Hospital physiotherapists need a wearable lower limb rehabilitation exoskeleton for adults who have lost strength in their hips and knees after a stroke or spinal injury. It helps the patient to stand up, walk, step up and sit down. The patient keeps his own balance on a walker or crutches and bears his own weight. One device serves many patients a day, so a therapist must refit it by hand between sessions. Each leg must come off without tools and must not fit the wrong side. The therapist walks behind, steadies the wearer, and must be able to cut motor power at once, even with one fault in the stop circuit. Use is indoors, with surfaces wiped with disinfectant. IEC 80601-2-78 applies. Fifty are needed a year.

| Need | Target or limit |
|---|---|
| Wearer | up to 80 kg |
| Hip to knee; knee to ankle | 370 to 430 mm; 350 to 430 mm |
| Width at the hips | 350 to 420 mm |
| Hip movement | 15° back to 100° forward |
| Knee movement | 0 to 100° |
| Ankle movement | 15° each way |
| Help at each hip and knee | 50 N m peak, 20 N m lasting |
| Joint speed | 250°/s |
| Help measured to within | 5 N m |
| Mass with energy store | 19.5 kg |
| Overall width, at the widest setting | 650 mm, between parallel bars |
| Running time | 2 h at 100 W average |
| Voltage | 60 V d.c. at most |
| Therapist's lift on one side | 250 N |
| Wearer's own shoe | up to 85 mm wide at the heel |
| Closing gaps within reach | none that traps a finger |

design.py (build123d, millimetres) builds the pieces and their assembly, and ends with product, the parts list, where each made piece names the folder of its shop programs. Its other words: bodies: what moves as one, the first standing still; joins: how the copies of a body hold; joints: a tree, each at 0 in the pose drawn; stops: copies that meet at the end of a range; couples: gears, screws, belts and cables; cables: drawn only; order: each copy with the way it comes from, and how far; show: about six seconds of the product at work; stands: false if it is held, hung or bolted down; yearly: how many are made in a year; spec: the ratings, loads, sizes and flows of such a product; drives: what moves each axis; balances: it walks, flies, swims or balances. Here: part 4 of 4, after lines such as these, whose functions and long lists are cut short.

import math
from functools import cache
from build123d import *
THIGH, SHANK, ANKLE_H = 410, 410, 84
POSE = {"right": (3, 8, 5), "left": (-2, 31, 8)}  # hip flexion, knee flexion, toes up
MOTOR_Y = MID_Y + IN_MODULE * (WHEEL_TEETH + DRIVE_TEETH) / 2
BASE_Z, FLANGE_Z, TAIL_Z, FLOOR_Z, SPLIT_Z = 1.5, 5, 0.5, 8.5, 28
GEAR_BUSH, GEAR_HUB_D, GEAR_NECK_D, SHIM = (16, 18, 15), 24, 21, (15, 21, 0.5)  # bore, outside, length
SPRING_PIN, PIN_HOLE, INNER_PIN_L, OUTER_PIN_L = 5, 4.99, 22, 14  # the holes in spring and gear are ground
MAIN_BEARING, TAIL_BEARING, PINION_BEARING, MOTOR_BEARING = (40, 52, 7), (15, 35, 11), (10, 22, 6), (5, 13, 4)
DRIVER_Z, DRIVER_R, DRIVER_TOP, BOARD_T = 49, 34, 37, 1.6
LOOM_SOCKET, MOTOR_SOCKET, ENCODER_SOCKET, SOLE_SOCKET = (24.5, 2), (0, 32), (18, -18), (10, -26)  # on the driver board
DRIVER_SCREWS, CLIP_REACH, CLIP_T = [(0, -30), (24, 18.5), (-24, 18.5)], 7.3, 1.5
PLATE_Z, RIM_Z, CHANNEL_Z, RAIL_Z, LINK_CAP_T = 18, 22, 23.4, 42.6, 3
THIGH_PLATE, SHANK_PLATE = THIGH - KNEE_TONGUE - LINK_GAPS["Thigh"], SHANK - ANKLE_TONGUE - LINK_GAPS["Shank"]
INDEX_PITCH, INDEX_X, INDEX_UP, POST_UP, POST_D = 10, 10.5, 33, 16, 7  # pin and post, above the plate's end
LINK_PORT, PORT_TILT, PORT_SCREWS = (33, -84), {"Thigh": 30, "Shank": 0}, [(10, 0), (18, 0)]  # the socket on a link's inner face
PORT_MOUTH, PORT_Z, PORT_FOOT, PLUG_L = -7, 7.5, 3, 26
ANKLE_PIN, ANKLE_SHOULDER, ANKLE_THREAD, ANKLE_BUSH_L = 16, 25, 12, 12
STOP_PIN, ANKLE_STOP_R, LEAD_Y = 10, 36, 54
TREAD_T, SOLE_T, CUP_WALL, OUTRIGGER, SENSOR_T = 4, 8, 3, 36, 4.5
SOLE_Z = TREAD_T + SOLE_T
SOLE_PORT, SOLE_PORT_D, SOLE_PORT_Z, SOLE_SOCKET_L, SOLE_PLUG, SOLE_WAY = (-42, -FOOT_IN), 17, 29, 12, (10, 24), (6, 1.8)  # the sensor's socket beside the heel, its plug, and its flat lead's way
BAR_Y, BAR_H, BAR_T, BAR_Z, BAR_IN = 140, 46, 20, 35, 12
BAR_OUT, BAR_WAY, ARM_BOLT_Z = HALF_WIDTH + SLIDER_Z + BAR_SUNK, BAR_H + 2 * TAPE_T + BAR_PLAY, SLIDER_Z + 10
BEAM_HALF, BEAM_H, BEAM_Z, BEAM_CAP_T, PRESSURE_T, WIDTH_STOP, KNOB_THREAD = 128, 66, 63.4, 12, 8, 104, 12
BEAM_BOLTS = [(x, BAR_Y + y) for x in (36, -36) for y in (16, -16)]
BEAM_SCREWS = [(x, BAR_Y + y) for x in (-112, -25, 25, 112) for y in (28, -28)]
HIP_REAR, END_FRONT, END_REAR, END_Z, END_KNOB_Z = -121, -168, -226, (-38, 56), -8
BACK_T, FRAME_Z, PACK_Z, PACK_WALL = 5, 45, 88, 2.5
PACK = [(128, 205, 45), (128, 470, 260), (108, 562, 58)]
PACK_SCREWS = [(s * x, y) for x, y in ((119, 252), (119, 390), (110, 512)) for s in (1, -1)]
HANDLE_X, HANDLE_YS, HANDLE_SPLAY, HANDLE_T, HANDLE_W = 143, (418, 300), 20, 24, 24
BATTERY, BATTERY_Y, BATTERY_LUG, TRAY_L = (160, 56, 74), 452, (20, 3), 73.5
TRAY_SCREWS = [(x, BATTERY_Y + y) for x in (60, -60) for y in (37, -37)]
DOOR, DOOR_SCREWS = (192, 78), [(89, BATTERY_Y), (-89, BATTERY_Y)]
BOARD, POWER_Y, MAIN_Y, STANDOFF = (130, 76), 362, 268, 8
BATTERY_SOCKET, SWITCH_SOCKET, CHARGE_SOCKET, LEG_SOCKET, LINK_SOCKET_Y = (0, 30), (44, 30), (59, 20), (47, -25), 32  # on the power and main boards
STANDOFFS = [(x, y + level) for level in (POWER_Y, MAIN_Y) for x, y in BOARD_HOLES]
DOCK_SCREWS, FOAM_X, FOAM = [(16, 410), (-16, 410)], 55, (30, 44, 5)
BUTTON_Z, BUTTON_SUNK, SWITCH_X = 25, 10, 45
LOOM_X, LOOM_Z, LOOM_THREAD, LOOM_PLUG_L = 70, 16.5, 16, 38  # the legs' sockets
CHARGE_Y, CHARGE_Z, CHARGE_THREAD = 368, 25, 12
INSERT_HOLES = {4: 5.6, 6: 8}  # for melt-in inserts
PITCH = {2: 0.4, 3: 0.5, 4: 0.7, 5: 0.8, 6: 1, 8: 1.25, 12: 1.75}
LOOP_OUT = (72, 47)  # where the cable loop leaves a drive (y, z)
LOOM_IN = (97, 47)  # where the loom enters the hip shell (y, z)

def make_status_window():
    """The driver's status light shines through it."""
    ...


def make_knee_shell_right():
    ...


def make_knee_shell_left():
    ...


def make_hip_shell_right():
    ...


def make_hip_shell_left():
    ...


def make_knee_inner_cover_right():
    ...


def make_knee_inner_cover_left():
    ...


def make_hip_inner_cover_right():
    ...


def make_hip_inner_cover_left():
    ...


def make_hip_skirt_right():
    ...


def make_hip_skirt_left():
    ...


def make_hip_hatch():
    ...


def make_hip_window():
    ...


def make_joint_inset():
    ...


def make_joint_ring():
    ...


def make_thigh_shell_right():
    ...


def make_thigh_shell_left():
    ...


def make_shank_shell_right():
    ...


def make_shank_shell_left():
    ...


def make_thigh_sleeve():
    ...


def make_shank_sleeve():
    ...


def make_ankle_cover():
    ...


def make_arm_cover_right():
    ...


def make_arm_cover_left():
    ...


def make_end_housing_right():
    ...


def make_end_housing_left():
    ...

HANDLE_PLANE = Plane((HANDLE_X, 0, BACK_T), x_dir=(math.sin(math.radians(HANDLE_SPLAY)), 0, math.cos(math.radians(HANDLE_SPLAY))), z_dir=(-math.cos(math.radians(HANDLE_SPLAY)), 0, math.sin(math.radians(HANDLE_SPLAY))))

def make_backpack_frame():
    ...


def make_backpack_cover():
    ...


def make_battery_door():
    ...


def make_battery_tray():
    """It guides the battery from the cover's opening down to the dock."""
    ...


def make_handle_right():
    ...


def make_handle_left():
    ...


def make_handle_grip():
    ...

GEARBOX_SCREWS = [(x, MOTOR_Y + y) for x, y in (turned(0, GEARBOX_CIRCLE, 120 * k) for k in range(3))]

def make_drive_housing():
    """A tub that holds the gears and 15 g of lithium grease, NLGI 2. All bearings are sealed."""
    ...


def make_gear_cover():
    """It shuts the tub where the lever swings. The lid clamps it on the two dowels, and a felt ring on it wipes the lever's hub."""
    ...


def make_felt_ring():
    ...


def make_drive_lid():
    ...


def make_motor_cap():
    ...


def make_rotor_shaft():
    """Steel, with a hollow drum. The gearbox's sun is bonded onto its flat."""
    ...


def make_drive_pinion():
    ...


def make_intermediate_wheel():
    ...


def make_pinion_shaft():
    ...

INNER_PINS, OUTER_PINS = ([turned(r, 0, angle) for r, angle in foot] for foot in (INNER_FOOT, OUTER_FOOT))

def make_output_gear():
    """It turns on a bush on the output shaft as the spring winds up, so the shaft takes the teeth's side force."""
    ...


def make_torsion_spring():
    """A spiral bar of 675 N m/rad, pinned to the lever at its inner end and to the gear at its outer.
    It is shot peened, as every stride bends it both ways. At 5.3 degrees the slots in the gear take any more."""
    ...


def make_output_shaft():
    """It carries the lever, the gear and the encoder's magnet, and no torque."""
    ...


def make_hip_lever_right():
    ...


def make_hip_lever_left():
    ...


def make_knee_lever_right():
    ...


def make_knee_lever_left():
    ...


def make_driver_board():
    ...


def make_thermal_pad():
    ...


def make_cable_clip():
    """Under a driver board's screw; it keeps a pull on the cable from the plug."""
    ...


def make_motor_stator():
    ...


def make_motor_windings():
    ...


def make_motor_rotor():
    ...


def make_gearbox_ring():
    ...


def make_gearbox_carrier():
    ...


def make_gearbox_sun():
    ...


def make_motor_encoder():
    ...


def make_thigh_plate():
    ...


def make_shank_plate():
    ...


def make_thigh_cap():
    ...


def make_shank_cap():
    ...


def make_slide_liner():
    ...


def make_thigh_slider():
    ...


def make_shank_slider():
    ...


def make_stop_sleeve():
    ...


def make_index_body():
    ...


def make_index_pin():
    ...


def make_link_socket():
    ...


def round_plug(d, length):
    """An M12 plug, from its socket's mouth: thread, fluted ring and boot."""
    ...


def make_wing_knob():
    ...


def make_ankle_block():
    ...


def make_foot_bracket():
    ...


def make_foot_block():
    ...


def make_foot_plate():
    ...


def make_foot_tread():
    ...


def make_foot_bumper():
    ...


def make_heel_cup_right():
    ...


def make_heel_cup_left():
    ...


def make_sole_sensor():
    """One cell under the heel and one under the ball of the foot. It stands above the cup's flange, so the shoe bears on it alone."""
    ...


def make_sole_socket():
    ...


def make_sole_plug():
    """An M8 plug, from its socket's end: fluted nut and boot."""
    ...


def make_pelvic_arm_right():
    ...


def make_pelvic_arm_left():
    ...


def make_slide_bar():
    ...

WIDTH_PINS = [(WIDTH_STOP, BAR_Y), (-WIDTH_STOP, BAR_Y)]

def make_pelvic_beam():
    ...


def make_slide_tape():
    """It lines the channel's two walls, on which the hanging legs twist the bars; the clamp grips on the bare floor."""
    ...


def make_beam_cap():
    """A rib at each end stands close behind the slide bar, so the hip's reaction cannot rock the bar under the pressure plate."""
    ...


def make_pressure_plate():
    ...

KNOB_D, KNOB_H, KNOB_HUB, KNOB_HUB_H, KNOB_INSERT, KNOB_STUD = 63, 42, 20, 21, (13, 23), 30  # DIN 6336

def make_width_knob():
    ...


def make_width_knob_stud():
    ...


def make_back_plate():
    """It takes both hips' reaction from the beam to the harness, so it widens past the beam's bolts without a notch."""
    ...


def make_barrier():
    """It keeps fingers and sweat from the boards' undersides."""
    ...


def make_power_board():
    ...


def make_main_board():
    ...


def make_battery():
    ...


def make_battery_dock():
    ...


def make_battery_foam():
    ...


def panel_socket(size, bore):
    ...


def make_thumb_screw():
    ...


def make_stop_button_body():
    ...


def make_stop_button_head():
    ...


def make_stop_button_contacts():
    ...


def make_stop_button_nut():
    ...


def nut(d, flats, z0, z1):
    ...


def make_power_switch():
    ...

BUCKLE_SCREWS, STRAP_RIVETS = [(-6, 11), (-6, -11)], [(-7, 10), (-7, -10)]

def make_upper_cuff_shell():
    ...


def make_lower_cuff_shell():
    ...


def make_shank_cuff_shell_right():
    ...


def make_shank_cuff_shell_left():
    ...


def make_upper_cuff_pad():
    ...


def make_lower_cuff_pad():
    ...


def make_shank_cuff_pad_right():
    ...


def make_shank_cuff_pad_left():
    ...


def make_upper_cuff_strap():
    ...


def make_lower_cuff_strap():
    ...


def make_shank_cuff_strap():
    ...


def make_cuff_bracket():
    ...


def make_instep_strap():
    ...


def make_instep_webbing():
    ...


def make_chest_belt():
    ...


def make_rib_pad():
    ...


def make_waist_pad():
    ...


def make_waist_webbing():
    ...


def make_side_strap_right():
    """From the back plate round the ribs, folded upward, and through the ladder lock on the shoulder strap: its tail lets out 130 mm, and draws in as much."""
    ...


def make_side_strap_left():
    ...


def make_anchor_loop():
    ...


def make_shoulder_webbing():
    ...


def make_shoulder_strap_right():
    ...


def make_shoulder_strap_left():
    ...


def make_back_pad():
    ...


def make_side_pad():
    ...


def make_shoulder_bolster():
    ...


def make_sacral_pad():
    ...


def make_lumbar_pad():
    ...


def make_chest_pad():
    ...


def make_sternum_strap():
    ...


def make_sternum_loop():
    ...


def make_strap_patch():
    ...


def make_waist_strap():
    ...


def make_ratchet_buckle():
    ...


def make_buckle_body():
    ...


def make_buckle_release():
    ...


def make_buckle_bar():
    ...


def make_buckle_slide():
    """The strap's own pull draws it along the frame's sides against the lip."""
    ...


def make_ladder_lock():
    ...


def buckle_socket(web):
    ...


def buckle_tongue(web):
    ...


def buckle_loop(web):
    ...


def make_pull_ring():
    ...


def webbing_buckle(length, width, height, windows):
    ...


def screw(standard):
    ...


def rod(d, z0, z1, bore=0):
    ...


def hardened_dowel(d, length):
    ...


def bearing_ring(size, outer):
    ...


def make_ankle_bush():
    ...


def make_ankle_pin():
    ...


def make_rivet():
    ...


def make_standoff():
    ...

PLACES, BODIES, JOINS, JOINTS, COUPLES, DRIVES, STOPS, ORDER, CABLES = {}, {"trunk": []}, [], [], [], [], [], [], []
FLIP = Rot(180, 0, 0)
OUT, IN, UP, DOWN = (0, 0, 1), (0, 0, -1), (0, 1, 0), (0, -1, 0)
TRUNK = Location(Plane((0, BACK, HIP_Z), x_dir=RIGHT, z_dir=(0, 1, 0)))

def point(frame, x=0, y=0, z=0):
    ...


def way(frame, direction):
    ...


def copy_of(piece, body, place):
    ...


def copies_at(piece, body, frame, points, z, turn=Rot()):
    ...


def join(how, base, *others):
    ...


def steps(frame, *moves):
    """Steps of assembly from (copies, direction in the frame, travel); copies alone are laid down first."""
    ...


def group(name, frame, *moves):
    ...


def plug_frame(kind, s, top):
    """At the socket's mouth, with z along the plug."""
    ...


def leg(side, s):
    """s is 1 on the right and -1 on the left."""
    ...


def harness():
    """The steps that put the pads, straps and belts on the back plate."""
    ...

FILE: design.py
def trunk(legs):
    on = lambda piece, place=Pos(): copy_of(piece, "trunk", TRUNK * place)
    at = lambda piece, points, z, turn=Rot(): copies_at(piece, "trunk", TRUNK, points, z, turn)
    plate, beam, pins = on("Back plate"), on("Pelvic beam"), at("Dowel 8x35", WIDTH_PINS, BAR_Z - 9)
    tapes = [on("Slide tape", Pos(0, BAR_Y + s * BAR_WAY / 2, BAR_Z + BAR_T / 2) * Rot(90 * s, 0, 0)) for s in (1, -1)]
    barrier = on("Barrier", Pos(0, 0, BACK_T))
    join("press", beam, *pins)
    join("glue", beam, *tapes)
    join("glue", plate, barrier)
    knob_at = TRUNK * Pos(0, BAR_Y, BAR_Z + BAR_T + PRESSURE_T)
    JOINTS.append({"name": "width knob", "type": "screw", "on": "trunk", "moves": "width knob", "at": point(knob_at), "axis": way(TRUNK, OUT), "pitch": PITCH[KNOB_THREAD], "range": [0, 8 * 360], "comes_out": True})

    wall = lambda x, y, z, facing: Location(Plane((x, y, z), x_dir=(1, 0, 0), z_dir=facing))
    well, switch = wall(0, PACK[2][1] - BUTTON_SUNK, BUTTON_Z, UP), wall(SWITCH_X, PACK[2][1], BUTTON_Z, UP)
    ports, charging = [wall(x, PACK[0][1], LOOM_Z, DOWN) for x in (LOOM_X, -LOOM_X)], Location(Plane((PACK[0][0], CHARGE_Y, CHARGE_Z), x_dir=(0, 1, 0), z_dir=(1, 0, 0)))
    button = [on("Stop button body", well), copy_of("Stop button head", "stop button", TRUNK * well)]
    JOINTS.append({"name": "stop button", "type": "slide", "on": "trunk", "moves": "stop button", "at": point(TRUNK * well), "axis": way(TRUNK, DOWN), "range": [0, 4], "holds_by": button})
    frame = group("backpack frame", TRUNK, on("Backpack frame"), (button, UP, 40), (on("Stop button nut", well * Pos(0, 0, 2 - PACK_WALL)), DOWN, 15), (on("Stop button contacts", well), DOWN, 10),
                  (on("Power switch", switch), UP, 30), (on("Power switch nut", switch * Pos(0, 0, 2 - PACK_WALL)), DOWN, 30),
                  ([on("Leg socket", port) for port in ports], DOWN, 20), ([on("Leg socket nut", port * Pos(0, 0, -PACK_WALL)) for port in ports], UP, 20),
                  (on("Charge socket", charging), (1, 0, 0), 20), (on("Charge socket nut", charging * Pos(0, 0, -PACK_WALL)), (-1, 0, 0), 20))
    cover, inserts, door_inserts = on("Backpack cover"), at("Insert M4x8", PACK_SCREWS, FRAME_Z, FLIP), at("Insert M4x6", DOOR_SCREWS, PACK_Z - 3)
    join("press", cover, *inserts, *door_inserts)  # melted in, as in the handles
    door, foam = on("Battery door", Pos(0, BATTERY_Y, PACK_Z)), at("Battery foam", [(FOAM_X, BATTERY_Y), (-FOAM_X, BATTERY_Y)], PACK_Z - 2.6, FLIP)
    join("glue", door, *foam)
    padded_door = group("battery door", TRUNK, door, (foam, IN, 10))
    lid = group("backpack cover", TRUNK, cover, (inserts, IN, 12), (door_inserts, OUT, 12))

    handles = []
    for side, s in (("right", 1), ("left", -1)):
        feet = [(s * HANDLE_X, y) for y in HANDLE_YS]
        x, z = HANDLE_PLANE.x_dir, HANDLE_PLANE.z_dir
        handle, grip = on(f"Handle {side}"), on("Handle grip", Location(Plane((s * HANDLE_X, 0, BACK_T), x_dir=(s * x.X, 0, x.Z), z_dir=(z.X, 0, s * z.Z))))
        nuts = at("Insert M6x12", feet, BACK_T, FLIP)
        join("press", handle, *nuts)
        join("glue", handle, grip)
        handles += [(group(f"{side} handle", TRUNK, handle, (nuts, IN, 15), (grip, (z.X, 0, s * z.Z), 30)), OUT, 15), (at("Button screw M6x16, thread lock", feet, 0, FLIP), IN, 20)]

    ORDER.extend(steps(TRUNK, plate, (beam, OUT, 10), (at("Countersunk screw M5x16, thread lock", BEAM_BOLTS, 0, FLIP), IN, 20), (pins, OUT, 40), (tapes, OUT, 40), (barrier, OUT, 10), (at("Standoff", STANDOFFS, BACK_T), OUT, 10),
                       ([on("Power board", Pos(0, POWER_Y, BACK_T + STANDOFF)), on("Main board", Pos(0, MAIN_Y, BACK_T + STANDOFF))], OUT, 10), (at("Button screw M3x6", STANDOFFS, BACK_T + STANDOFF + BOARD_T), OUT, 10),
                       (on("Battery tray", Pos(0, BATTERY_Y, BACK_T)), OUT, 10), (at("Button screw M4x8, thread lock", TRAY_SCREWS, BACK_T + 3), OUT, 45),
                       (on("Battery dock", Pos(0, 0, BACK_T)), OUT, 40), (at("Button screw M3x8", DOCK_SCREWS, BACK_T + 3), OUT, 40), (frame, OUT, 50), (lid, OUT, 50),
                       (at("Countersunk screw M4x50, thread lock", PACK_SCREWS, 0, FLIP), IN, 55), ([on("Leg plug", port * Pos(0, 0, 2)) for port in ports], DOWN, 10), (legs[0], OUT, 45), (legs[1], OUT, 45),
                       (on("Pressure plate", Pos(0, 0, BAR_Z + BAR_T)), OUT, 15), (on("Beam cap", Pos(0, 0, BEAM_Z)), OUT, 10), (at("Button screw M5x20, thread lock", BEAM_SCREWS, BEAM_Z + BEAM_CAP_T), OUT, 20),
                       ([copy_of(p, "width knob", knob_at * Pos(0, 0, KNOB_STUD)) for p in ("Width knob", "Width knob stud")], OUT, 15), *handles, (on("Battery", Pos(0, BATTERY_Y, BACK_T + 3)), OUT, 85),
                       (padded_door, OUT, 12), (at("Thumb screw", DOOR_SCREWS, PACK_Z), OUT, 12), *harness()))


# Electrics
#   48 V battery rail (39 to 54.6 V): battery > dock and its lead > 30 A fuse, surge clamp and shunt on the power board. A drive takes 7.7 A at peak, and all four 31 A for the seconds of rising from a chair.
#   48 V motor rail: a relay and a soft-starting transistor switch in series, each opened by its own contact of the stop button > a 10 A fuse and a 1 mm2 pair for each drive > leg sockets > looms.
#     A loom forks at the hip's front clip: one branch plugs into the hip driver, the other goes on through the hip loop and the thigh's socket to the knee driver.
#     Each driver makes its own 12 V for the gates and 3.3 V from it, so the stop button leaves all four dead. Braking current goes back into the battery.
#     At each start the main board reads the rail behind the relay and then behind the transistors, and does not arm if either has stuck.
#   Charging, 54.6 V 2 A: charge socket > its fuse and blocking diode > battery rail.
#   12 V logic rail, 1 A: the power board's converter, turned on by the power switch > main board lead > main board. It stays on when the stop button is pressed.
#   CAN: main board > power board > looms > the four drivers.
#   Each motor: its driver's three-phase bridge > three leads. Each motor encoder: its driver's 3.3 V and timer inputs (angle as a pulse width, A and B) > encoder lead.
#   Each joint encoder is a chip under its driver board, over the magnet in the output shaft. Each sole sensor: its knee driver's 3.3 V and two analogue inputs > knee loop > shank's socket > shank lead > plug at the heel > the sensor's flat lead.
#   All four drivers are one board, with a loom socket on each side, for right and left legs. The inertial sensor is on the main board. There are no brakes and no fans.
def cable(d, *stretches, s=1):
    """A cable from stretches of (body, frame, points), each point with its direction; s = -1 mirrors x."""
    CABLES.append({"d": d, "finish": "black rubber", "through": [[body, point(frame, s * p[0], *p[1:3]), way(frame, (s * p[3], *p[4:]))] for body, frame, *points in stretches for p in points]})


def leg_cables(s, bodies, root, hip_at, thigh_at, knee_at, shank_at, ankle_at, foot_at):
    pelvis, upper_thigh, lower_thigh, upper_shank, lower_shank, shoe = bodies
    clip = (DRIVER_SCREWS[1][0] + CLIP_REACH, DRIVER_SCREWS[1][1], DRIVER_Z + BOARD_T + 3)
    to_driver = [(37.4, 78, 46, 0, -1, 0.05), (36.9, 51, 50, -0.08, -1, 0.25), (34, 34, 53.5, -0.22, -1, 0.08), (*clip, -0.06, -1, 0), (LOOM_SOCKET[0] + 5, LOOM_SOCKET[1] + 4.5, 54, -0.25, -1, 0.05)]
    from_driver = [(-x, y, z, dx, -dy, -dz) for x, y, z, dx, dy, dz in to_driver[:0:-1]] + [(-43.8, *LOOP_OUT, -0.62, 1, -0.08)]
    # the loops take up the joints' swing (flexion draws out the hip's 275 mm and closes the knee's 220), and a bow round each link's post takes up its length
    in_link = lambda length: [(-LINK_PORT[0], LINK_PORT[1], PLATE_Z - 1, 0, 0, 1), (-LINK_PORT[0], LINK_PORT[1] - 2, 36, 0, -0.25, 1), (-22, -100, 51, 0.8, -1, 0.2), (20, -134, 52, 0, -1, 0), (-17, POST_UP - length, 52, 0, -1, 0)]
    plug_end = (0, 0, PLUG_L, 0, 0, -1)
    knee = POSE["right" if s > 0 else "left"][1]
    halfway = knee_at * Rot(0, 0, -s * knee / 2)
    cable(6, ("trunk", TRUNK, (LEG_SOCKET[0], POWER_Y + LEG_SOCKET[1], 26, 0, -0.3, 1), (58, POWER_Y - 60, 42, 0.3, -1, -0.2), (LOOM_X + 2, MAIN_Y, 26, 0, -1, -0.25), (LOOM_X, PACK[0][1] + 14, LOOM_Z, 0, -1, 0)), s=s)
    cable(6, ("trunk", TRUNK, (LOOM_X, PACK[0][1] - 2 - LOOM_PLUG_L, LOOM_Z, 0, -1, 0), (LOOM_X + 2, BAR_Y - 14, 16, 0.1, -1, 0), (88, 76, 20, 0.6, -1, 0)),
          (pelvis, root, (-180, 46, -36, -0.15, 0, 1), (-168, 74, 36, 0.8, 0.6, 0.55), (HIP_REAR, *LOOM_IN, 1, 0.25, 0)),
          (pelvis, hip_at, (0, 121, 49, 1, -0.1, 0), (29, 108, 47, 0.7, -1, -0.05), *to_driver), s=s)
    cable(6, (pelvis, hip_at, to_driver[3], (25, 1, 59, -0.6, -1, 0.3), (0, -11, 61.5, -1, 0, 0), (-25, 1, 59, -0.6, 1, -0.3), *from_driver[1:]),
          (pelvis, root, (-106, 40, 22, -0.3, -0.3, -1), (-128, 5, -17, -0.9, -1, 0.1), (-157, -44, 8, 0.35, -1, 0)), (upper_thigh, thigh_at, (-104, -63, 11, 1, 0.25, -0.1)), (upper_thigh, plug_frame("Thigh", s, thigh_at), plug_end), s=s)
    cable(6, (upper_thigh, thigh_at, *in_link(THIGH_PLATE)), (lower_thigh, knee_at, (16, 156, 52, 0.45, -1, -0.03), (30, 112, 47.5, 0.3, -1, -0.1), *to_driver), s=s)
    cable(4, (lower_thigh, knee_at, (s * SOLE_SOCKET[0], SOLE_SOCKET[1], 58, -0.9, 0.7, 0.15), (-28, 0, 59.8, -0.25, 1, -0.08), *from_driver[1:],  # a sleeve fills out its clip
              (-68, 86, 46, -1, 0, 0), (-96, 56, 42, -0.15, -1, -0.15)), (lower_thigh, halfway, (-92 - 1.8 * knee, -16, 26, 0, -1, -0.2)), (upper_shank, shank_at, (-88, -70, 14, 0.75, -1, -0.2)), (upper_shank, plug_frame("Shank", s, shank_at), plug_end), s=s)
    cable(4, (upper_shank, shank_at, *in_link(SHANK_PLATE)), (lower_shank, ankle_at, (12, 110, 52, 0.15, -1, 0), (10, LEAD_Y + 14, 48, -0.25, -1, -0.5), (-2, LEAD_Y, 20, -0.5, -0.1, -1), (-34, 46, -2, -1, -0.6, -0.3)),
          (shoe, foot_at, (-58, 18, -3, 0.1, -1, 0), (SOLE_PORT[0], SOLE_PORT_Z - CUP_WALL + SOLE_SOCKET_L + SOLE_PLUG[1] - ANKLE_H, 0, 0, -1, 0)), s=s)
    on_plate = SOLE_Z + SOLE_WAY[1] / 2 - ANKLE_H
    cable(1.5, (shoe, foot_at, (SOLE_PORT[0], on_plate + 4, 0, 0, -1, 0), (SOLE_PORT[0], on_plate, -5, 0, 0, -1), (SOLE_PORT[0], on_plate, -34, 0, 0, -1)), s=s)
    for body, at in ((pelvis, hip_at), (lower_thigh, knee_at)):
        for x in (-1, 0, 1):
            cable(1.6, (body, at, (3 * x, 44.3, 54, 0, -0.6, 1), (3.4 * x, 40.5, 61, 0.2 * x, -0.5, 1), (4.6 * x, 36.4, 64.2, 0.3 * x, -1, 0), (6 * x, MOTOR_SOCKET[1], 60, 0, -0.2, -1)))
        cable(2, (body, at, (0, MOTOR_Y - 10, 64.2, 0, -1, 0), (14, 44, 62.5, 0.3, -1, -0.1), (15.5, 10, 55.5, 0, -1, -0.05), (17, -9, 55.5, 0.1, -1, 0.1), (*ENCODER_SOCKET, 55, 0, -1, -0.8)))


cable(8, ("trunk", TRUNK, (0, DOCK_SCREWS[0][1] - 2, 30, 0, -1, 0.3), (0, POWER_Y + BATTERY_SOCKET[1], 31, 0, -1, -0.4)))
cable(5, ("trunk", TRUNK, (0, POWER_Y - LINK_SOCKET_Y, 21.5, 0, -1, 0.9), (0, MAIN_Y + LINK_SOCKET_Y, 21.5, 0, -1, -0.9)))
cable(4, ("trunk", TRUNK, (PACK[0][0] - 14, CHARGE_Y, CHARGE_Z, -1, 0, 0), (84, CHARGE_Y + 3, 30, -1, 0.1, 0), (CHARGE_SOCKET[0], POWER_Y + CHARGE_SOCKET[1], 21.5, -0.6, 0, -1)))
for s, x, y, z in ((-1, 4.4, PACK[2][1] - BUTTON_SUNK - 33, BUTTON_Z + 6.6), (1, SWITCH_X, PACK[2][1] - 22, BUTTON_Z)):  # stop button and power switch
    cable(3, ("trunk", TRUNK, (x, y, z, 0.3, -1, 0), (x + 22, 500, BUTTON_Z + 2, 1, -0.2, -0.1), (94, 478, BUTTON_Z, 0, -1, 0), (92, 420, BUTTON_Z, -0.3, -1, 0), (SWITCH_SOCKET[0], POWER_Y + SWITCH_SOCKET[1], 21.5, -1, -0.6, -0.5)), s=s)


trunk([leg("right", 1), leg("left", -1)])


def placed(name, piece):
    return [place * piece for place in PLACES[name]]


if __name__ == "__main__":
    assembly = Compound(children=[
        *placed("Slide bar", make_slide_bar()),  # Slide bar
        *placed("Drive housing", make_drive_housing()),  # Drive housing
        *placed("Drive lid", make_drive_lid()),  # Drive lid
        *placed("Motor cap", make_motor_cap()),  # Motor cap
        *placed("Pinion shaft", make_pinion_shaft()),  # Pinion shaft
        *placed("Intermediate wheel", make_intermediate_wheel()),  # Intermediate wheel
        *placed("Pinion bearing outer ring", bearing_ring(PINION_BEARING, outer=True)),  # Pinion bearing outer ring
        *placed("Pinion bearing inner ring", bearing_ring(PINION_BEARING, outer=False)),  # Pinion bearing inner ring
        *placed("Output shaft", make_output_shaft()),  # Output shaft
        *placed("Hip lever right", make_hip_lever_right()),  # Hip lever right
        *placed("Hip lever left", make_hip_lever_left()),  # Hip lever left
        *placed("Knee lever right", make_knee_lever_right()),  # Knee lever right
        *placed("Knee lever left", make_knee_lever_left()),  # Knee lever left
        *placed("Gear cover", make_gear_cover()),  # Gear cover
        *placed("Felt ring", make_felt_ring()),  # Felt ring
        *placed("Countersunk screw M4x16, thread lock", screw("ISO10642 M4x16")),  # Countersunk screw M4x16, thread lock
        *placed("Hardened dowel 5x22", hardened_dowel(SPRING_PIN, INNER_PIN_L)),  # Hardened dowel 5x22
        *placed("Hardened dowel 5x14", hardened_dowel(SPRING_PIN, OUTER_PIN_L)),  # Hardened dowel 5x14
        *placed("Output gear", make_output_gear()),  # Output gear
        *placed("Torsion spring", make_torsion_spring()),  # Torsion spring
        *placed("Gear bush", rod(GEAR_BUSH[1], 0, GEAR_BUSH[2], bore=GEAR_BUSH[0])),  # Gear bush
        *placed("Shim ring", rod(SHIM[1], 0, SHIM[2], bore=SHIM[0] + 0.04)),  # Shim ring
        *placed("Joint encoder magnet", rod(6, 0, 2.5)),  # Joint encoder magnet
        *placed("Hardened dowel 4x12", hardened_dowel(4, 12)),  # Hardened dowel 4x12
        *placed("Main bearing outer ring", bearing_ring(MAIN_BEARING, outer=True)),  # Main bearing outer ring
        *placed("Main bearing inner ring", bearing_ring(MAIN_BEARING, outer=False)),  # Main bearing inner ring
        *placed("Tail bearing outer ring", bearing_ring(TAIL_BEARING, outer=True)),  # Tail bearing outer ring
        *placed("Tail bearing inner ring", bearing_ring(TAIL_BEARING, outer=False)),  # Tail bearing inner ring
        *placed("Gearbox ring", make_gearbox_ring()),  # Gearbox ring
        *placed("Gearbox carrier", make_gearbox_carrier()),  # Gearbox carrier
        *placed("Gearbox sun", make_gearbox_sun()),  # Gearbox sun
        *placed("Drive pinion", make_drive_pinion()),  # Drive pinion
        *placed("Motor bearing outer ring", bearing_ring(MOTOR_BEARING, outer=True)),  # Motor bearing outer ring
        *placed("Motor bearing inner ring", bearing_ring(MOTOR_BEARING, outer=False)),  # Motor bearing inner ring
        *placed("Rotor shaft", make_rotor_shaft()),  # Rotor shaft
        *placed("Motor rotor", make_motor_rotor()),  # Motor rotor
        *placed("Motor stator", make_motor_stator()),  # Motor stator
        *placed("Motor windings", make_motor_windings()),  # Motor windings
        *placed("Countersunk screw M3x12, thread lock", screw("ISO10642 M3x12")),  # Countersunk screw M3x12, thread lock
        *placed("Motor encoder magnet", rod(4, 0, 1.5)),  # Motor encoder magnet
        *placed("Thermal pad", make_thermal_pad()),  # Thermal pad
        *placed("Countersunk screw M4x40, thread lock", screw("ISO10642 M4x40")),  # Countersunk screw M4x40, thread lock
        *placed("Motor encoder", make_motor_encoder()),  # Motor encoder
        *placed("Button screw M3x8", screw("ISO7380 M3x8")),  # Button screw M3x8
        *placed("Driver board", make_driver_board()),  # Driver board
        *placed("Cable clip", make_cable_clip()),  # Cable clip
        *placed("Hip shell right", make_hip_shell_right()),  # Hip shell right
        *placed("Hip inner cover right", make_hip_inner_cover_right()),  # Hip inner cover right
        *placed("Hip skirt right", make_hip_skirt_right()),  # Hip skirt right
        *placed("Hip hatch", make_hip_hatch()),  # Hip hatch
        *placed("Hip window", make_hip_window()),  # Hip window
        *placed("Joint inset", make_joint_inset()),  # Joint inset
        *placed("Joint ring", make_joint_ring()),  # Joint ring
        *placed("Status window", make_status_window()),  # Status window
        *placed("Pelvic arm right", make_pelvic_arm_right()),  # Pelvic arm right
        *placed("Countersunk screw M5x20, thread lock", screw("ISO10642 M5x20")),  # Countersunk screw M5x20, thread lock
        *placed("Arm cover right", make_arm_cover_right()),  # Arm cover right
        *placed("Cover screw", screw("TAPPING 2.9x13")),  # Cover screw
        *placed("Cap screw M8x20, thread lock", screw("ISO4762 M8x20")),  # Cap screw M8x20, thread lock
        *placed("End housing right", make_end_housing_right()),  # End housing right
        *placed("Wing knob", make_wing_knob()),  # Wing knob
        *placed("Thigh slider", make_thigh_slider()),  # Thigh slider
        *placed("Stop sleeve", make_stop_sleeve()),  # Stop sleeve
        *placed("Slide liner", make_slide_liner()),  # Slide liner
        *placed("Index plunger body", make_index_body()),  # Index plunger body
        *placed("Index plunger pin", make_index_pin()),  # Index plunger pin
        *placed("Thigh plate", make_thigh_plate()),  # Thigh plate
        *placed("Thigh cap", make_thigh_cap()),  # Thigh cap
        *placed("Link socket", make_link_socket()),  # Link socket
        *placed("Link plug", round_plug(2 * PORT_Z, PLUG_L)),  # Link plug
        *placed("Button screw M4x10, thread lock", screw("ISO7380 M4x10")),  # Button screw M4x10, thread lock
        *placed("Thigh sleeve", make_thigh_sleeve()),  # Thigh sleeve
        *placed("Thigh shell right", make_thigh_shell_right()),  # Thigh shell right
        *placed("Post screw", screw("TAPPING 2.9x38")),  # Post screw
        *placed("Knee shell right", make_knee_shell_right()),  # Knee shell right
        *placed("Knee inner cover right", make_knee_inner_cover_right()),  # Knee inner cover right
        *placed("Upper cuff shell", make_upper_cuff_shell()),  # Upper cuff shell
        *placed("Upper cuff pad", make_upper_cuff_pad()),  # Upper cuff pad
        *placed("Upper cuff strap", make_upper_cuff_strap()),  # Upper cuff strap
        *placed("Buckle body", make_buckle_body()),  # Buckle body
        *placed("Buckle release", make_buckle_release()),  # Buckle release
        *placed("Buckle bar", make_buckle_bar()),  # Buckle bar
        *placed("Buckle slide", make_buckle_slide()),  # Buckle slide
        *placed("Cuff bracket", make_cuff_bracket()),  # Cuff bracket
        *placed("Button screw M5x35, thread lock", screw("ISO7380 M5x35")),  # Button screw M5x35, thread lock
        *placed("Large washer", rod(12, 0, 1, bore=4.3)),  # Large washer
        *placed("Rivet", make_rivet()),  # Rivet
        *placed("Pull ring", make_pull_ring()),  # Pull ring
        *placed("Lower cuff shell", make_lower_cuff_shell()),  # Lower cuff shell
        *placed("Lower cuff pad", make_lower_cuff_pad()),  # Lower cuff pad
        *placed("Lower cuff strap", make_lower_cuff_strap()),  # Lower cuff strap
        *placed("Shank slider", make_shank_slider()),  # Shank slider
        *placed("Shank plate", make_shank_plate()),  # Shank plate
        *placed("Shank cap", make_shank_cap()),  # Shank cap
        *placed("Shank sleeve", make_shank_sleeve()),  # Shank sleeve
        *placed("Shank shell right", make_shank_shell_right()),  # Shank shell right
        *placed("Ankle block", make_ankle_block()),  # Ankle block
        *placed("Foot bracket", make_foot_bracket()),  # Foot bracket
        *placed("Ankle bush", make_ankle_bush()),  # Ankle bush
        *placed("Hardened dowel 10x20", hardened_dowel(STOP_PIN, 20)),  # Hardened dowel 10x20
        *placed("Foot plate", make_foot_plate()),  # Foot plate
        *placed("Foot tread", make_foot_tread()),  # Foot tread
        *placed("Heel cup right", make_heel_cup_right()),  # Heel cup right
        *placed("Sole sensor", make_sole_sensor()),  # Sole sensor
        *placed("Sole socket", make_sole_socket()),  # Sole socket
        *placed("Sole socket nut", nut(8, 10, 0, 2.5)),  # Sole socket nut
        *placed("Sole plug", make_sole_plug()),  # Sole plug
        *placed("Foot bumper", make_foot_bumper()),  # Foot bumper
        *placed("Instep strap", make_instep_strap()),  # Instep strap
        *placed("Instep webbing", make_instep_webbing()),  # Instep webbing
        *placed("Countersunk screw M3x6, thread lock", screw("ISO10642 M3x6")),  # Countersunk screw M3x6, thread lock
        *placed("Foot block", make_foot_block()),  # Foot block
        *placed("Ankle pin", make_ankle_pin()),  # Ankle pin
        *placed("Thin nut M12, thread lock", nut(ANKLE_THREAD, 18, 0, 6)),  # Thin nut M12, thread lock
        *placed("Ankle cover", make_ankle_cover()),  # Ankle cover
        *placed("Shank cuff shell right", make_shank_cuff_shell_right()),  # Shank cuff shell right
        *placed("Shank cuff pad right", make_shank_cuff_pad_right()),  # Shank cuff pad right
        *placed("Shank cuff strap", make_shank_cuff_strap()),  # Shank cuff strap
        *placed("Hip shell left", make_hip_shell_left()),  # Hip shell left
        *placed("Hip inner cover left", make_hip_inner_cover_left()),  # Hip inner cover left
        *placed("Hip skirt left", make_hip_skirt_left()),  # Hip skirt left
        *placed("Pelvic arm left", make_pelvic_arm_left()),  # Pelvic arm left
        *placed("Arm cover left", make_arm_cover_left()),  # Arm cover left
        *placed("End housing left", make_end_housing_left()),  # End housing left
        *placed("Thigh shell left", make_thigh_shell_left()),  # Thigh shell left
        *placed("Knee shell left", make_knee_shell_left()),  # Knee shell left
        *placed("Knee inner cover left", make_knee_inner_cover_left()),  # Knee inner cover left
        *placed("Shank shell left", make_shank_shell_left()),  # Shank shell left
        *placed("Heel cup left", make_heel_cup_left()),  # Heel cup left
        *placed("Shank cuff shell left", make_shank_cuff_shell_left()),  # Shank cuff shell left
        *placed("Shank cuff pad left", make_shank_cuff_pad_left()),  # Shank cuff pad left
        *placed("Back plate", make_back_plate()),  # Back plate
        *placed("Pelvic beam", make_pelvic_beam()),  # Pelvic beam
        *placed("Slide tape", make_slide_tape()),  # Slide tape
        *placed("Barrier", make_barrier()),  # Barrier
        *placed("Dowel 8x35", rod(8, 0, 35)),  # Dowel 8x35
        *placed("Stop button body", make_stop_button_body()),  # Stop button body
        *placed("Stop button head", make_stop_button_head()),  # Stop button head
        *placed("Backpack frame", make_backpack_frame()),  # Backpack frame
        *placed("Stop button nut", make_stop_button_nut()),  # Stop button nut
        *placed("Stop button contacts", make_stop_button_contacts()),  # Stop button contacts
        *placed("Power switch", make_power_switch()),  # Power switch
        *placed("Power switch nut", nut(12, 14, -5, -2)),  # Power switch nut
        *placed("Leg socket", panel_socket(LOOM_THREAD, 12)),  # Leg socket
        *placed("Leg socket nut", nut(LOOM_THREAD, 19, -3, 0)),  # Leg socket nut
        *placed("Leg plug", round_plug(17, LOOM_PLUG_L)),  # Leg plug
        *placed("Charge socket", panel_socket(CHARGE_THREAD, 6)),  # Charge socket
        *placed("Charge socket nut", nut(CHARGE_THREAD, 14, -3, 0)),  # Charge socket nut
        *placed("Backpack cover", make_backpack_cover()),  # Backpack cover
        *placed("Insert M4x8", rod(INSERT_HOLES[4], -8, 0, bore=4)),  # Insert M4x8
        *placed("Insert M4x6", rod(INSERT_HOLES[4], -6, 0, bore=4)),  # Insert M4x6
        *placed("Thumb screw", make_thumb_screw()),  # Thumb screw
        *placed("Battery door", make_battery_door()),  # Battery door
        *placed("Battery foam", make_battery_foam()),  # Battery foam
        *placed("Handle right", make_handle_right()),  # Handle right
        *placed("Handle grip", make_handle_grip()),  # Handle grip
        *placed("Insert M6x12", rod(INSERT_HOLES[6], -12, 0, bore=6)),  # Insert M6x12
        *placed("Button screw M6x16, thread lock", screw("ISO7380 M6x16")),  # Button screw M6x16, thread lock
        *placed("Handle left", make_handle_left()),  # Handle left
        *placed("Countersunk screw M5x16, thread lock", screw("ISO10642 M5x16")),  # Countersunk screw M5x16, thread lock
        *placed("Standoff", make_standoff()),  # Standoff
        *placed("Power board", make_power_board()),  # Power board
        *placed("Main board", make_main_board()),  # Main board
        *placed("Button screw M3x6", screw("ISO7380 M3x6")),  # Button screw M3x6
        *placed("Battery tray", make_battery_tray()),  # Battery tray
        *placed("Button screw M4x8, thread lock", screw("ISO7380 M4x8")),  # Button screw M4x8, thread lock
        *placed("Battery dock", make_battery_dock()),  # Battery dock
        *placed("Countersunk screw M4x50, thread lock", screw("ISO10642 M4x50")),  # Countersunk screw M4x50, thread lock
        *placed("Pressure plate", make_pressure_plate()),  # Pressure plate
        *placed("Beam cap", make_beam_cap()),  # Beam cap
        *placed("Button screw M5x20, thread lock", screw("ISO7380 M5x20")),  # Button screw M5x20, thread lock
        *placed("Width knob", make_width_knob()),  # Width knob
        *placed("Width knob stud", make_width_knob_stud()),  # Width knob stud
        *placed("Battery", make_battery()),  # Battery
        *placed("Back pad", make_back_pad()),  # Back pad
        *placed("Lumbar pad", make_lumbar_pad()),  # Lumbar pad
        *placed("Shoulder strap right", make_shoulder_strap_right()),  # Shoulder strap right
        *placed("Shoulder strap left", make_shoulder_strap_left()),  # Shoulder strap left
        *placed("Chest belt", make_chest_belt()),  # Chest belt
        *placed("Rib pad", make_rib_pad()),  # Rib pad
        *placed("Side strap right", make_side_strap_right()),  # Side strap right
        *placed("Side strap left", make_side_strap_left()),  # Side strap left
        *placed("Anchor loop", make_anchor_loop()),  # Anchor loop
        *placed("Shoulder webbing", make_shoulder_webbing()),  # Shoulder webbing
        *placed("Waist pad", make_waist_pad()),  # Waist pad
        *placed("Waist webbing", make_waist_webbing()),  # Waist webbing
        *placed("Side pad", make_side_pad()),  # Side pad
        *placed("Shoulder bolster", make_shoulder_bolster()),  # Shoulder bolster
        *placed("Sacral pad", make_sacral_pad()),  # Sacral pad
        *placed("Button screw M4x12, thread lock", screw("ISO7380 M4x12")),  # Button screw M4x12, thread lock
        *placed("Chest pad", make_chest_pad()),  # Chest pad
        *placed("Chest buckle", buckle_socket(50)),  # Chest buckle
        *placed("Chest buckle tongue", buckle_tongue(50)),  # Chest buckle tongue
        *placed("Chest buckle loop", buckle_loop(50)),  # Chest buckle loop
        *placed("Sternum buckle", buckle_socket(25)),  # Sternum buckle
        *placed("Sternum buckle tongue", buckle_tongue(25)),  # Sternum buckle tongue
        *placed("Sternum buckle loop", buckle_loop(25)),  # Sternum buckle loop
        *placed("Waist strap", make_waist_strap()),  # Waist strap
        *placed("Sternum strap", make_sternum_strap()),  # Sternum strap
        *placed("Sternum loop", make_sternum_loop()),  # Sternum loop
        *placed("Strap patch", make_strap_patch()),  # Strap patch
        *placed("Ratchet buckle", make_ratchet_buckle()),  # Ratchet buckle
        *placed("Sternum slider", webbing_buckle(28, 30, 6, (-6, 5))),  # Sternum slider
        *placed("Ladder lock", make_ladder_lock()),  # Ladder lock
    ])


def made(material, finish, *names, **more):
    return {name: {"folder": name.lower().replace(" ", "_"), "material": material, "finish": finish, **more} for name in names}


def pair(*names):
    return [f"{name} {side}" for name in names for side in POSE]


def unit(sold_as, *parts):
    """The parts of a bought unit: (name, material, finish, grams) and perhaps its threads."""
    return {p[0]: {"bought": sold_as, "material": p[1], "finish": p[2], "grams": p[3], **({"threads": p[4]} if len(p) > 4 else {})} for p in parts}


def thread(male, d, z0, z1, points=((0, 0),), pitch=None):
    return [{"male": male, "d": d, "pitch": pitch or PITCH[d], "from": [x, y, z0], "to": [x, y, z1]} for x, y in points]


STANDARDS = {"Countersunk screw": "ISO10642", "Button screw": "ISO7380", "Cap screw": "ISO4762", "Thin nut": "ISO4035", "Dowel": "ISO2338"}
BLACK, WHITE, SLATE, CLOTH = "#17181a anodised aluminium", "#f1f0ec paint", "#33363c paint", "#1b1b1d fabric"
GAIT = [(25, 5, 0), (8, 14, 6), (-14, 32, 10), (18, 62, -6)]  # hip, knee, toes up: heel strike, mid stance, push-off, swing


def stride(right, left):
    return {f"{side} {joint}": angle - now for side, angles in (("right", right), ("left", left)) for joint, angle, now in zip(("hip", "knee", "ankle"), angles, POSE[side])}


product = {
    "name": "Wearable lower limb rehabilitation exoskeleton",
    "yearly": 50,
    "pieces": {
        **made("aluminium 7075-T6", BLACK, "Drive housing", "Drive lid", "Motor cap", *pair("Pelvic arm"), "Thigh plate", "Shank plate", "Foot bracket", "Foot plate", "Back plate", "Beam cap",
               "Upper cuff shell", "Lower cuff shell", *pair("Shank cuff shell")),
        **made("aluminium 7075-T6", "anodised aluminium", *pair("Hip lever", "Knee lever"), "Slide bar", "Pressure plate"),
        **made("aluminium 6061-T6", BLACK, "Thigh cap", "Shank cap", "Thigh slider", "Shank slider", "Ankle block", "Foot block", "Cuff bracket", "Pelvic beam"),
        **made("case-hardening steel 16MnCr5", "oiled steel", "Output gear", "Pinion shaft", "Intermediate wheel", "Drive pinion"),
        **made("alloy steel 42CrMo4", "blackened steel", "Torsion spring", "Output shaft", "Rotor shaft"),
        **made("stainless steel 303", "stainless steel", "Stop sleeve"),
        **made("stainless steel 304", "stainless steel", "Joint ring"),
        **made("aluminium 5052-H32", "aluminium", "Gear cover"),
        **made("felt", "#c9c4b8 fabric", "Felt ring"),
        **made("acrylic", "#2a3340 plastic", "Status window"),
        **made("PC V0", "black plastic", "Barrier"),
        **made("acetal (POM)", "white plastic", "Slide liner"),
        **made("PA12", WHITE, *pair("Hip shell", "Hip skirt", "Knee shell", "Thigh shell", "Shank shell", "Arm cover", "End housing", "Handle"), "Ankle cover", "Backpack cover", "Battery door"),
        **made("PA12", WHITE, "Thigh sleeve", "Shank sleeve", inside="black plastic"),
        **made("PA12", SLATE, *pair("Hip inner cover", "Knee inner cover"), "Backpack frame", "Joint inset", "Hip hatch", "Hip window"),
        **made("PA12", "black plastic", *pair("Heel cup"), "Battery tray", "Cable clip"),
        **made("rubber EPDM", "black rubber", "Foot tread", "Foot bumper", "Handle grip"),
        **made("fabric", CLOTH, "Upper cuff pad", "Lower cuff pad", *pair("Shank cuff pad", "Shoulder strap"), "Instep strap", "Back pad", "Lumbar pad", "Chest pad", "Rib pad", "Waist pad",
               "Side pad", "Shoulder bolster", "Sacral pad",  # spacer mesh in covers of polyurethane-coated fabric with taped seams
               "Upper cuff strap", "Lower cuff strap", "Shank cuff strap", "Instep webbing", "Chest belt", "Waist webbing", *pair("Side strap"), "Anchor loop", "Shoulder webbing",
               "Sternum strap", "Sternum loop", "Strap patch"),  # webbing
        **made("FR4", "green", "Driver board", "Power board", "Main board"),
        **unit("frameless torque motor 60 x 10, bore 33, 0.5 N m, 48 V 210 W", ("Motor stator", "laminated silicon steel", "steel", 68), ("Motor windings", "copper, potted", "copper", 70), ("Motor rotor", "steel ring with neodymium magnets", "nickel", 54)),

        **unit("flat planetary gearbox 34, ratio 6, 4.5 N m peak", ("Gearbox ring", "steel", "blackened steel", 48, thread(False, 3, SPLIT_Z, SPLIT_Z - 6, [(x, y - MOTOR_Y) for x, y in GEARBOX_SCREWS])),
               ("Gearbox carrier", "steel", "ground steel", 15), ("Gearbox sun", "steel", "ground steel", 2)),
        **unit("thin section bearing 40 x 52 x 7, radial, 3.4 kN, sealed", ("Main bearing outer ring", "bearing steel", "ground steel", 18), ("Main bearing inner ring", "bearing steel", "ground steel", 14)),
        **{f"{use} bearing {ring} ring": {"bought": f"BEARING {number}"} for use, number in (("Tail", 6202), ("Pinion", 6900), ("Motor", 695)) for ring in ("outer", "inner")},
        **{f"Hardened dowel {d}x{length}": {"bought": f"hardened dowel pin {d} m6 x {length}, steel, ISO 8734", "material": "hardened steel, 60 HRC", "finish": "ground steel", "grams": grams} for d, length, grams in ((4, 12, 1.2), (5, 14, 2.1), (5, 22, 3.3), (10, 20, 12))},
        **unit("shim ring 15 x 21 x 0.5, steel, DIN 988", ("Shim ring", "spring steel", "steel", 0.7)),
        **unit("wrapped plain bush 16 x 18 x 15, steel with a bronze and PTFE lining", ("Gear bush", "steel-backed bronze", "bronze", 6)),
        **unit("encoder magnet 6 x 2.5, N35H, magnetised across its diameter", ("Joint encoder magnet", "neodymium", "nickel", 0.53)),
        **unit("encoder magnet 4 x 1.5, N35H, magnetised across its diameter", ("Motor encoder magnet", "neodymium", "nickel", 0.14)),
        **unit("absolute magnetic encoder module, 4096 steps, PWM and A/B outputs, 3.3 V", ("Motor encoder", "FR4", "green", 4)),
        **unit("thermal pad 1.25 mm, 3 W/mK", ("Thermal pad", "silicone", "#8fa3b8 rubber", 2)),
        **unit("mini index plunger M8x0.75, pin 5, travel 5, thread lock", ("Index plunger body", "zinc steel", "zinc steel", 4, thread(True, 8, -6, 0, pitch=0.75)), ("Index plunger pin", "steel pin with a pa6 knob", "black plastic", 5)),
        **unit("wing knob 44, M6x22 stud with a nylon locking patch", ("Wing knob", "pa6 on a steel stud", "#26282c plastic", 17, thread(True, 6, -22, 0))),
        **unit("star knob 63, M12x30 stud, DIN 6336", ("Width knob", "pa6, glass-filled", "black plastic", 64.5), ("Width knob stud", "zinc steel", "zinc steel", 45.2, thread(True, KNOB_THREAD, 0, -KNOB_STUD))),
        **unit("flanged plain bush 16 x 18 x 12, flange 24, plastic", ("Ankle bush", "filled pa6 with solid lubricant", "dark grey plastic", 1.2)),
        **unit("shoulder screw 16 x 25, M12, ISO 7379, 12.9", ("Ankle pin", "alloy steel 12.9", "blackened steel", 88, thread(True, ANKLE_THREAD, -3, -18))),
        **unit("insole force sensor, heel and toe cells, 1000 N, 3.3 V", ("Sole sensor", "silicone", "#3a3a3c rubber", 68)),
        **unit("M8 panel plug for rear mounting, 4 poles, 30 V 3 A", ("Sole socket", "brass with a pa6 insert", "nickel", 4, thread(True, 8, 0, SOLE_SOCKET_L, pitch=1)), ("Sole socket nut", "brass", "nickel", 0.8, thread(False, 8, 0, 2.5, pitch=1))),
        **unit("M8 cable socket, 4 poles, 30 V 3 A", ("Sole plug", "pa6 with brass contacts", "black plastic", 4, thread(False, 8, -5, 0, pitch=1))),
        **unit("quick-release adjuster buckle for 38 mm webbing", ("Buckle body", "acetal", "black plastic", 11, thread(False, 3, 0, 7, BUCKLE_SCREWS)), ("Buckle release", "acetal", "#d8302e plastic", 3),
               ("Buckle bar", "stainless steel", "stainless steel", 7), ("Buckle slide", "stainless steel", "stainless steel", 4.5)),
        **unit("D-ring for 30 mm webbing", ("Pull ring", "acetal", "black plastic", 2)),
        **unit("side release buckle for 50 mm webbing", ("Chest buckle", "acetal", "#26282c plastic", 9), ("Chest buckle tongue", "acetal", "#26282c plastic", 6), ("Chest buckle loop", "stainless steel", "stainless steel", 7.5)),
        **unit("pair of ratchet buckles on a toothed strap 22 x 250", ("Ratchet buckle", "pa6", "#26282c plastic", 11), ("Waist strap", "pa6", "black plastic", 17)),
        **unit("ladder lock for 25 mm webbing", ("Ladder lock", "acetal", "#26282c plastic", 2.7)),
        **unit("strap slider for 25 mm webbing", ("Sternum slider", "acetal", "#26282c plastic", 4)),
        **unit("side release buckle for 25 mm webbing", ("Sternum buckle", "acetal", "#26282c plastic", 5), ("Sternum buckle tongue", "acetal", "#26282c plastic", 3), ("Sternum buckle loop", "acetal", "#26282c plastic", 0.9)),
        **unit("lithium-ion battery 48 V 4.6 Ah 220 Wh, 35 A, with protection board and thermistor", ("Battery", "cells in an abs case", "#2b3f66 plastic", 1200)),
        **unit("battery blade connector, 5 poles, 60 V 40 A", ("Battery dock", "pa6 with brass blades", "black plastic", 14)),
        **unit("self-adhesive foam pad 30 x 44 x 5", ("Battery foam", "foam", "dark grey rubber", 0.7)),
        **unit("slide strip 19 x 0.5, 256 long, MoS2-filled nylon", ("Slide tape", "filled pa6 with solid lubricant", "dark grey plastic", 2.8)),
        **unit("angled M12 socket with a foot, 2 power and 4 signal poles, 63 V 12 A", ("Link socket", "pa6 with brass contacts", "black plastic", 6,
               [{"male": False, "d": 12, "pitch": 1, "from": [PORT_MOUTH, 0, PORT_Z], "to": [PORT_MOUTH + 8, 0, PORT_Z]}])),
        **unit("M12 cable plug, 2 power and 4 signal poles, 63 V 12 A", ("Link plug", "pa6 with brass contacts", "black plastic", 10, thread(True, 12, -7, 0, pitch=1))),
        **unit("M12 panel socket for a 16 mm hole, 4 power and 2 signal poles, 63 V 12 A", ("Leg socket", "brass with a pa6 insert", "nickel", 14, thread(True, LOOM_THREAD, -14, 0, pitch=1.5) + thread(False, 12, 2, -6, pitch=1)),
               ("Leg socket nut", "brass", "nickel", 2.8, thread(False, LOOM_THREAD, -3, 0, pitch=1.5))),
        **unit("M12 cable plug, 4 power and 2 signal poles, 63 V 12 A", ("Leg plug", "pa6 with brass contacts", "black plastic", 16, thread(True, 12, -7, 0, pitch=1))),
        **unit("panel charge socket for a 12 mm hole, 60 V 5 A", ("Charge socket", "brass with a pa6 insert", "nickel", 7, thread(True, CHARGE_THREAD, -14, 0, pitch=1)),
               ("Charge socket nut", "brass", "nickel", 1.4, thread(False, CHARGE_THREAD, -3, 0, pitch=1))),
        **unit("captive knurled thumb screw M4x8, head 12, stainless", ("Thumb screw", "stainless steel", "blackened steel", 4.8, thread(True, 4, -8, -3.2))),
        **{f"Insert M{d}x{length}": {"bought": f"melt-in brass insert M{d} x {length}, for a {INSERT_HOLES[d]} mm hole", "material": "brass", "finish": "brass", "grams": grams, "threads": thread(False, d, -length, 0)}
           for d, length, grams in ((4, 6, 0.7), (4, 8, 0.9), (6, 12, 2.5))},
        **unit("large or penny washer ISO7093 M4, 12 x 1, zinc steel", ("Large washer", "mild steel", "zinc steel", 0.8)),
        **unit("emergency stop button 16 mm, 30 mm head, twist release, 2 NC", ("Stop button body", "pa6", "black plastic", 5, thread(True, 16, -9.5, 0, pitch=1)), ("Stop button head", "pa6", "red plastic", 6),
               ("Stop button nut", "pa6", "grey plastic", 1.5, thread(False, 16, -6, -2, pitch=1)), ("Stop button contacts", "pa6", "grey plastic", 5)),
        **unit("panel push button 12 mm, latching, flush, 2 A", ("Power switch", "stainless steel", "stainless steel", 6, thread(True, 12, -12, 0, pitch=0.75)), ("Power switch nut", "brass", "nickel", 1.1, thread(False, 12, -5, -2, pitch=0.75))),
        **unit("male-female hexagon standoff M3 x 8 + 6, 5.5 across flats, brass", ("Standoff", "brass", "brass", 1.8, thread(True, 3, -6, 0) + thread(False, 3, STANDOFF, 2))),
        "Rivet": {"bought": "RIVET 4x5.5"},
        "Cover screw": {"bought": "TAPPING 2.9x13"},
        "Post screw": {"bought": "TAPPING 2.9x38"},
        **{name: {"bought": f"{standard} {name[len(kind):].split(',')[0].strip()}"} for name in PLACES for kind, standard in STANDARDS.items() if name.startswith(kind)},
    },
    "bodies": BODIES,
    "joins": JOINS,
    "joints": JOINTS,
    "stops": STOPS,
    "couples": COUPLES,
    "drives": DRIVES,
    "cables": CABLES,
    "order": ORDER,
    "balances": True,  # it walks with its wearer, who keeps the balance
    "stands": False,  # it is worn
    "show": [*({"move": stride(GAIT[k % 4], GAIT[(k + 2) % 4]), "seconds": 0.5} for k in range(1, 8)),
             {"move": stride((70, 85, 8), (0, 4, 2)), "seconds": 0.9}, {"move": stride((2, 6, 4), (2, 6, 4)), "seconds": 0.7}, {"move": stride((90, 95, 5), (90, 95, 5)), "seconds": 1.2},
             {"move": stride(POSE["right"], POSE["left"]), "seconds": 1.2}],
    "spec": {"grams": 19500, "volts": 48, "watts": 100, "run_hours": 2,
             "loads": [{"on": "Handle right-1", "newtons": 250, "way": [0, 0, 1]}, {"joint": "right knee", "newton_metres": 50}]},  # a therapist steadies the wearer; a drive's peak
}
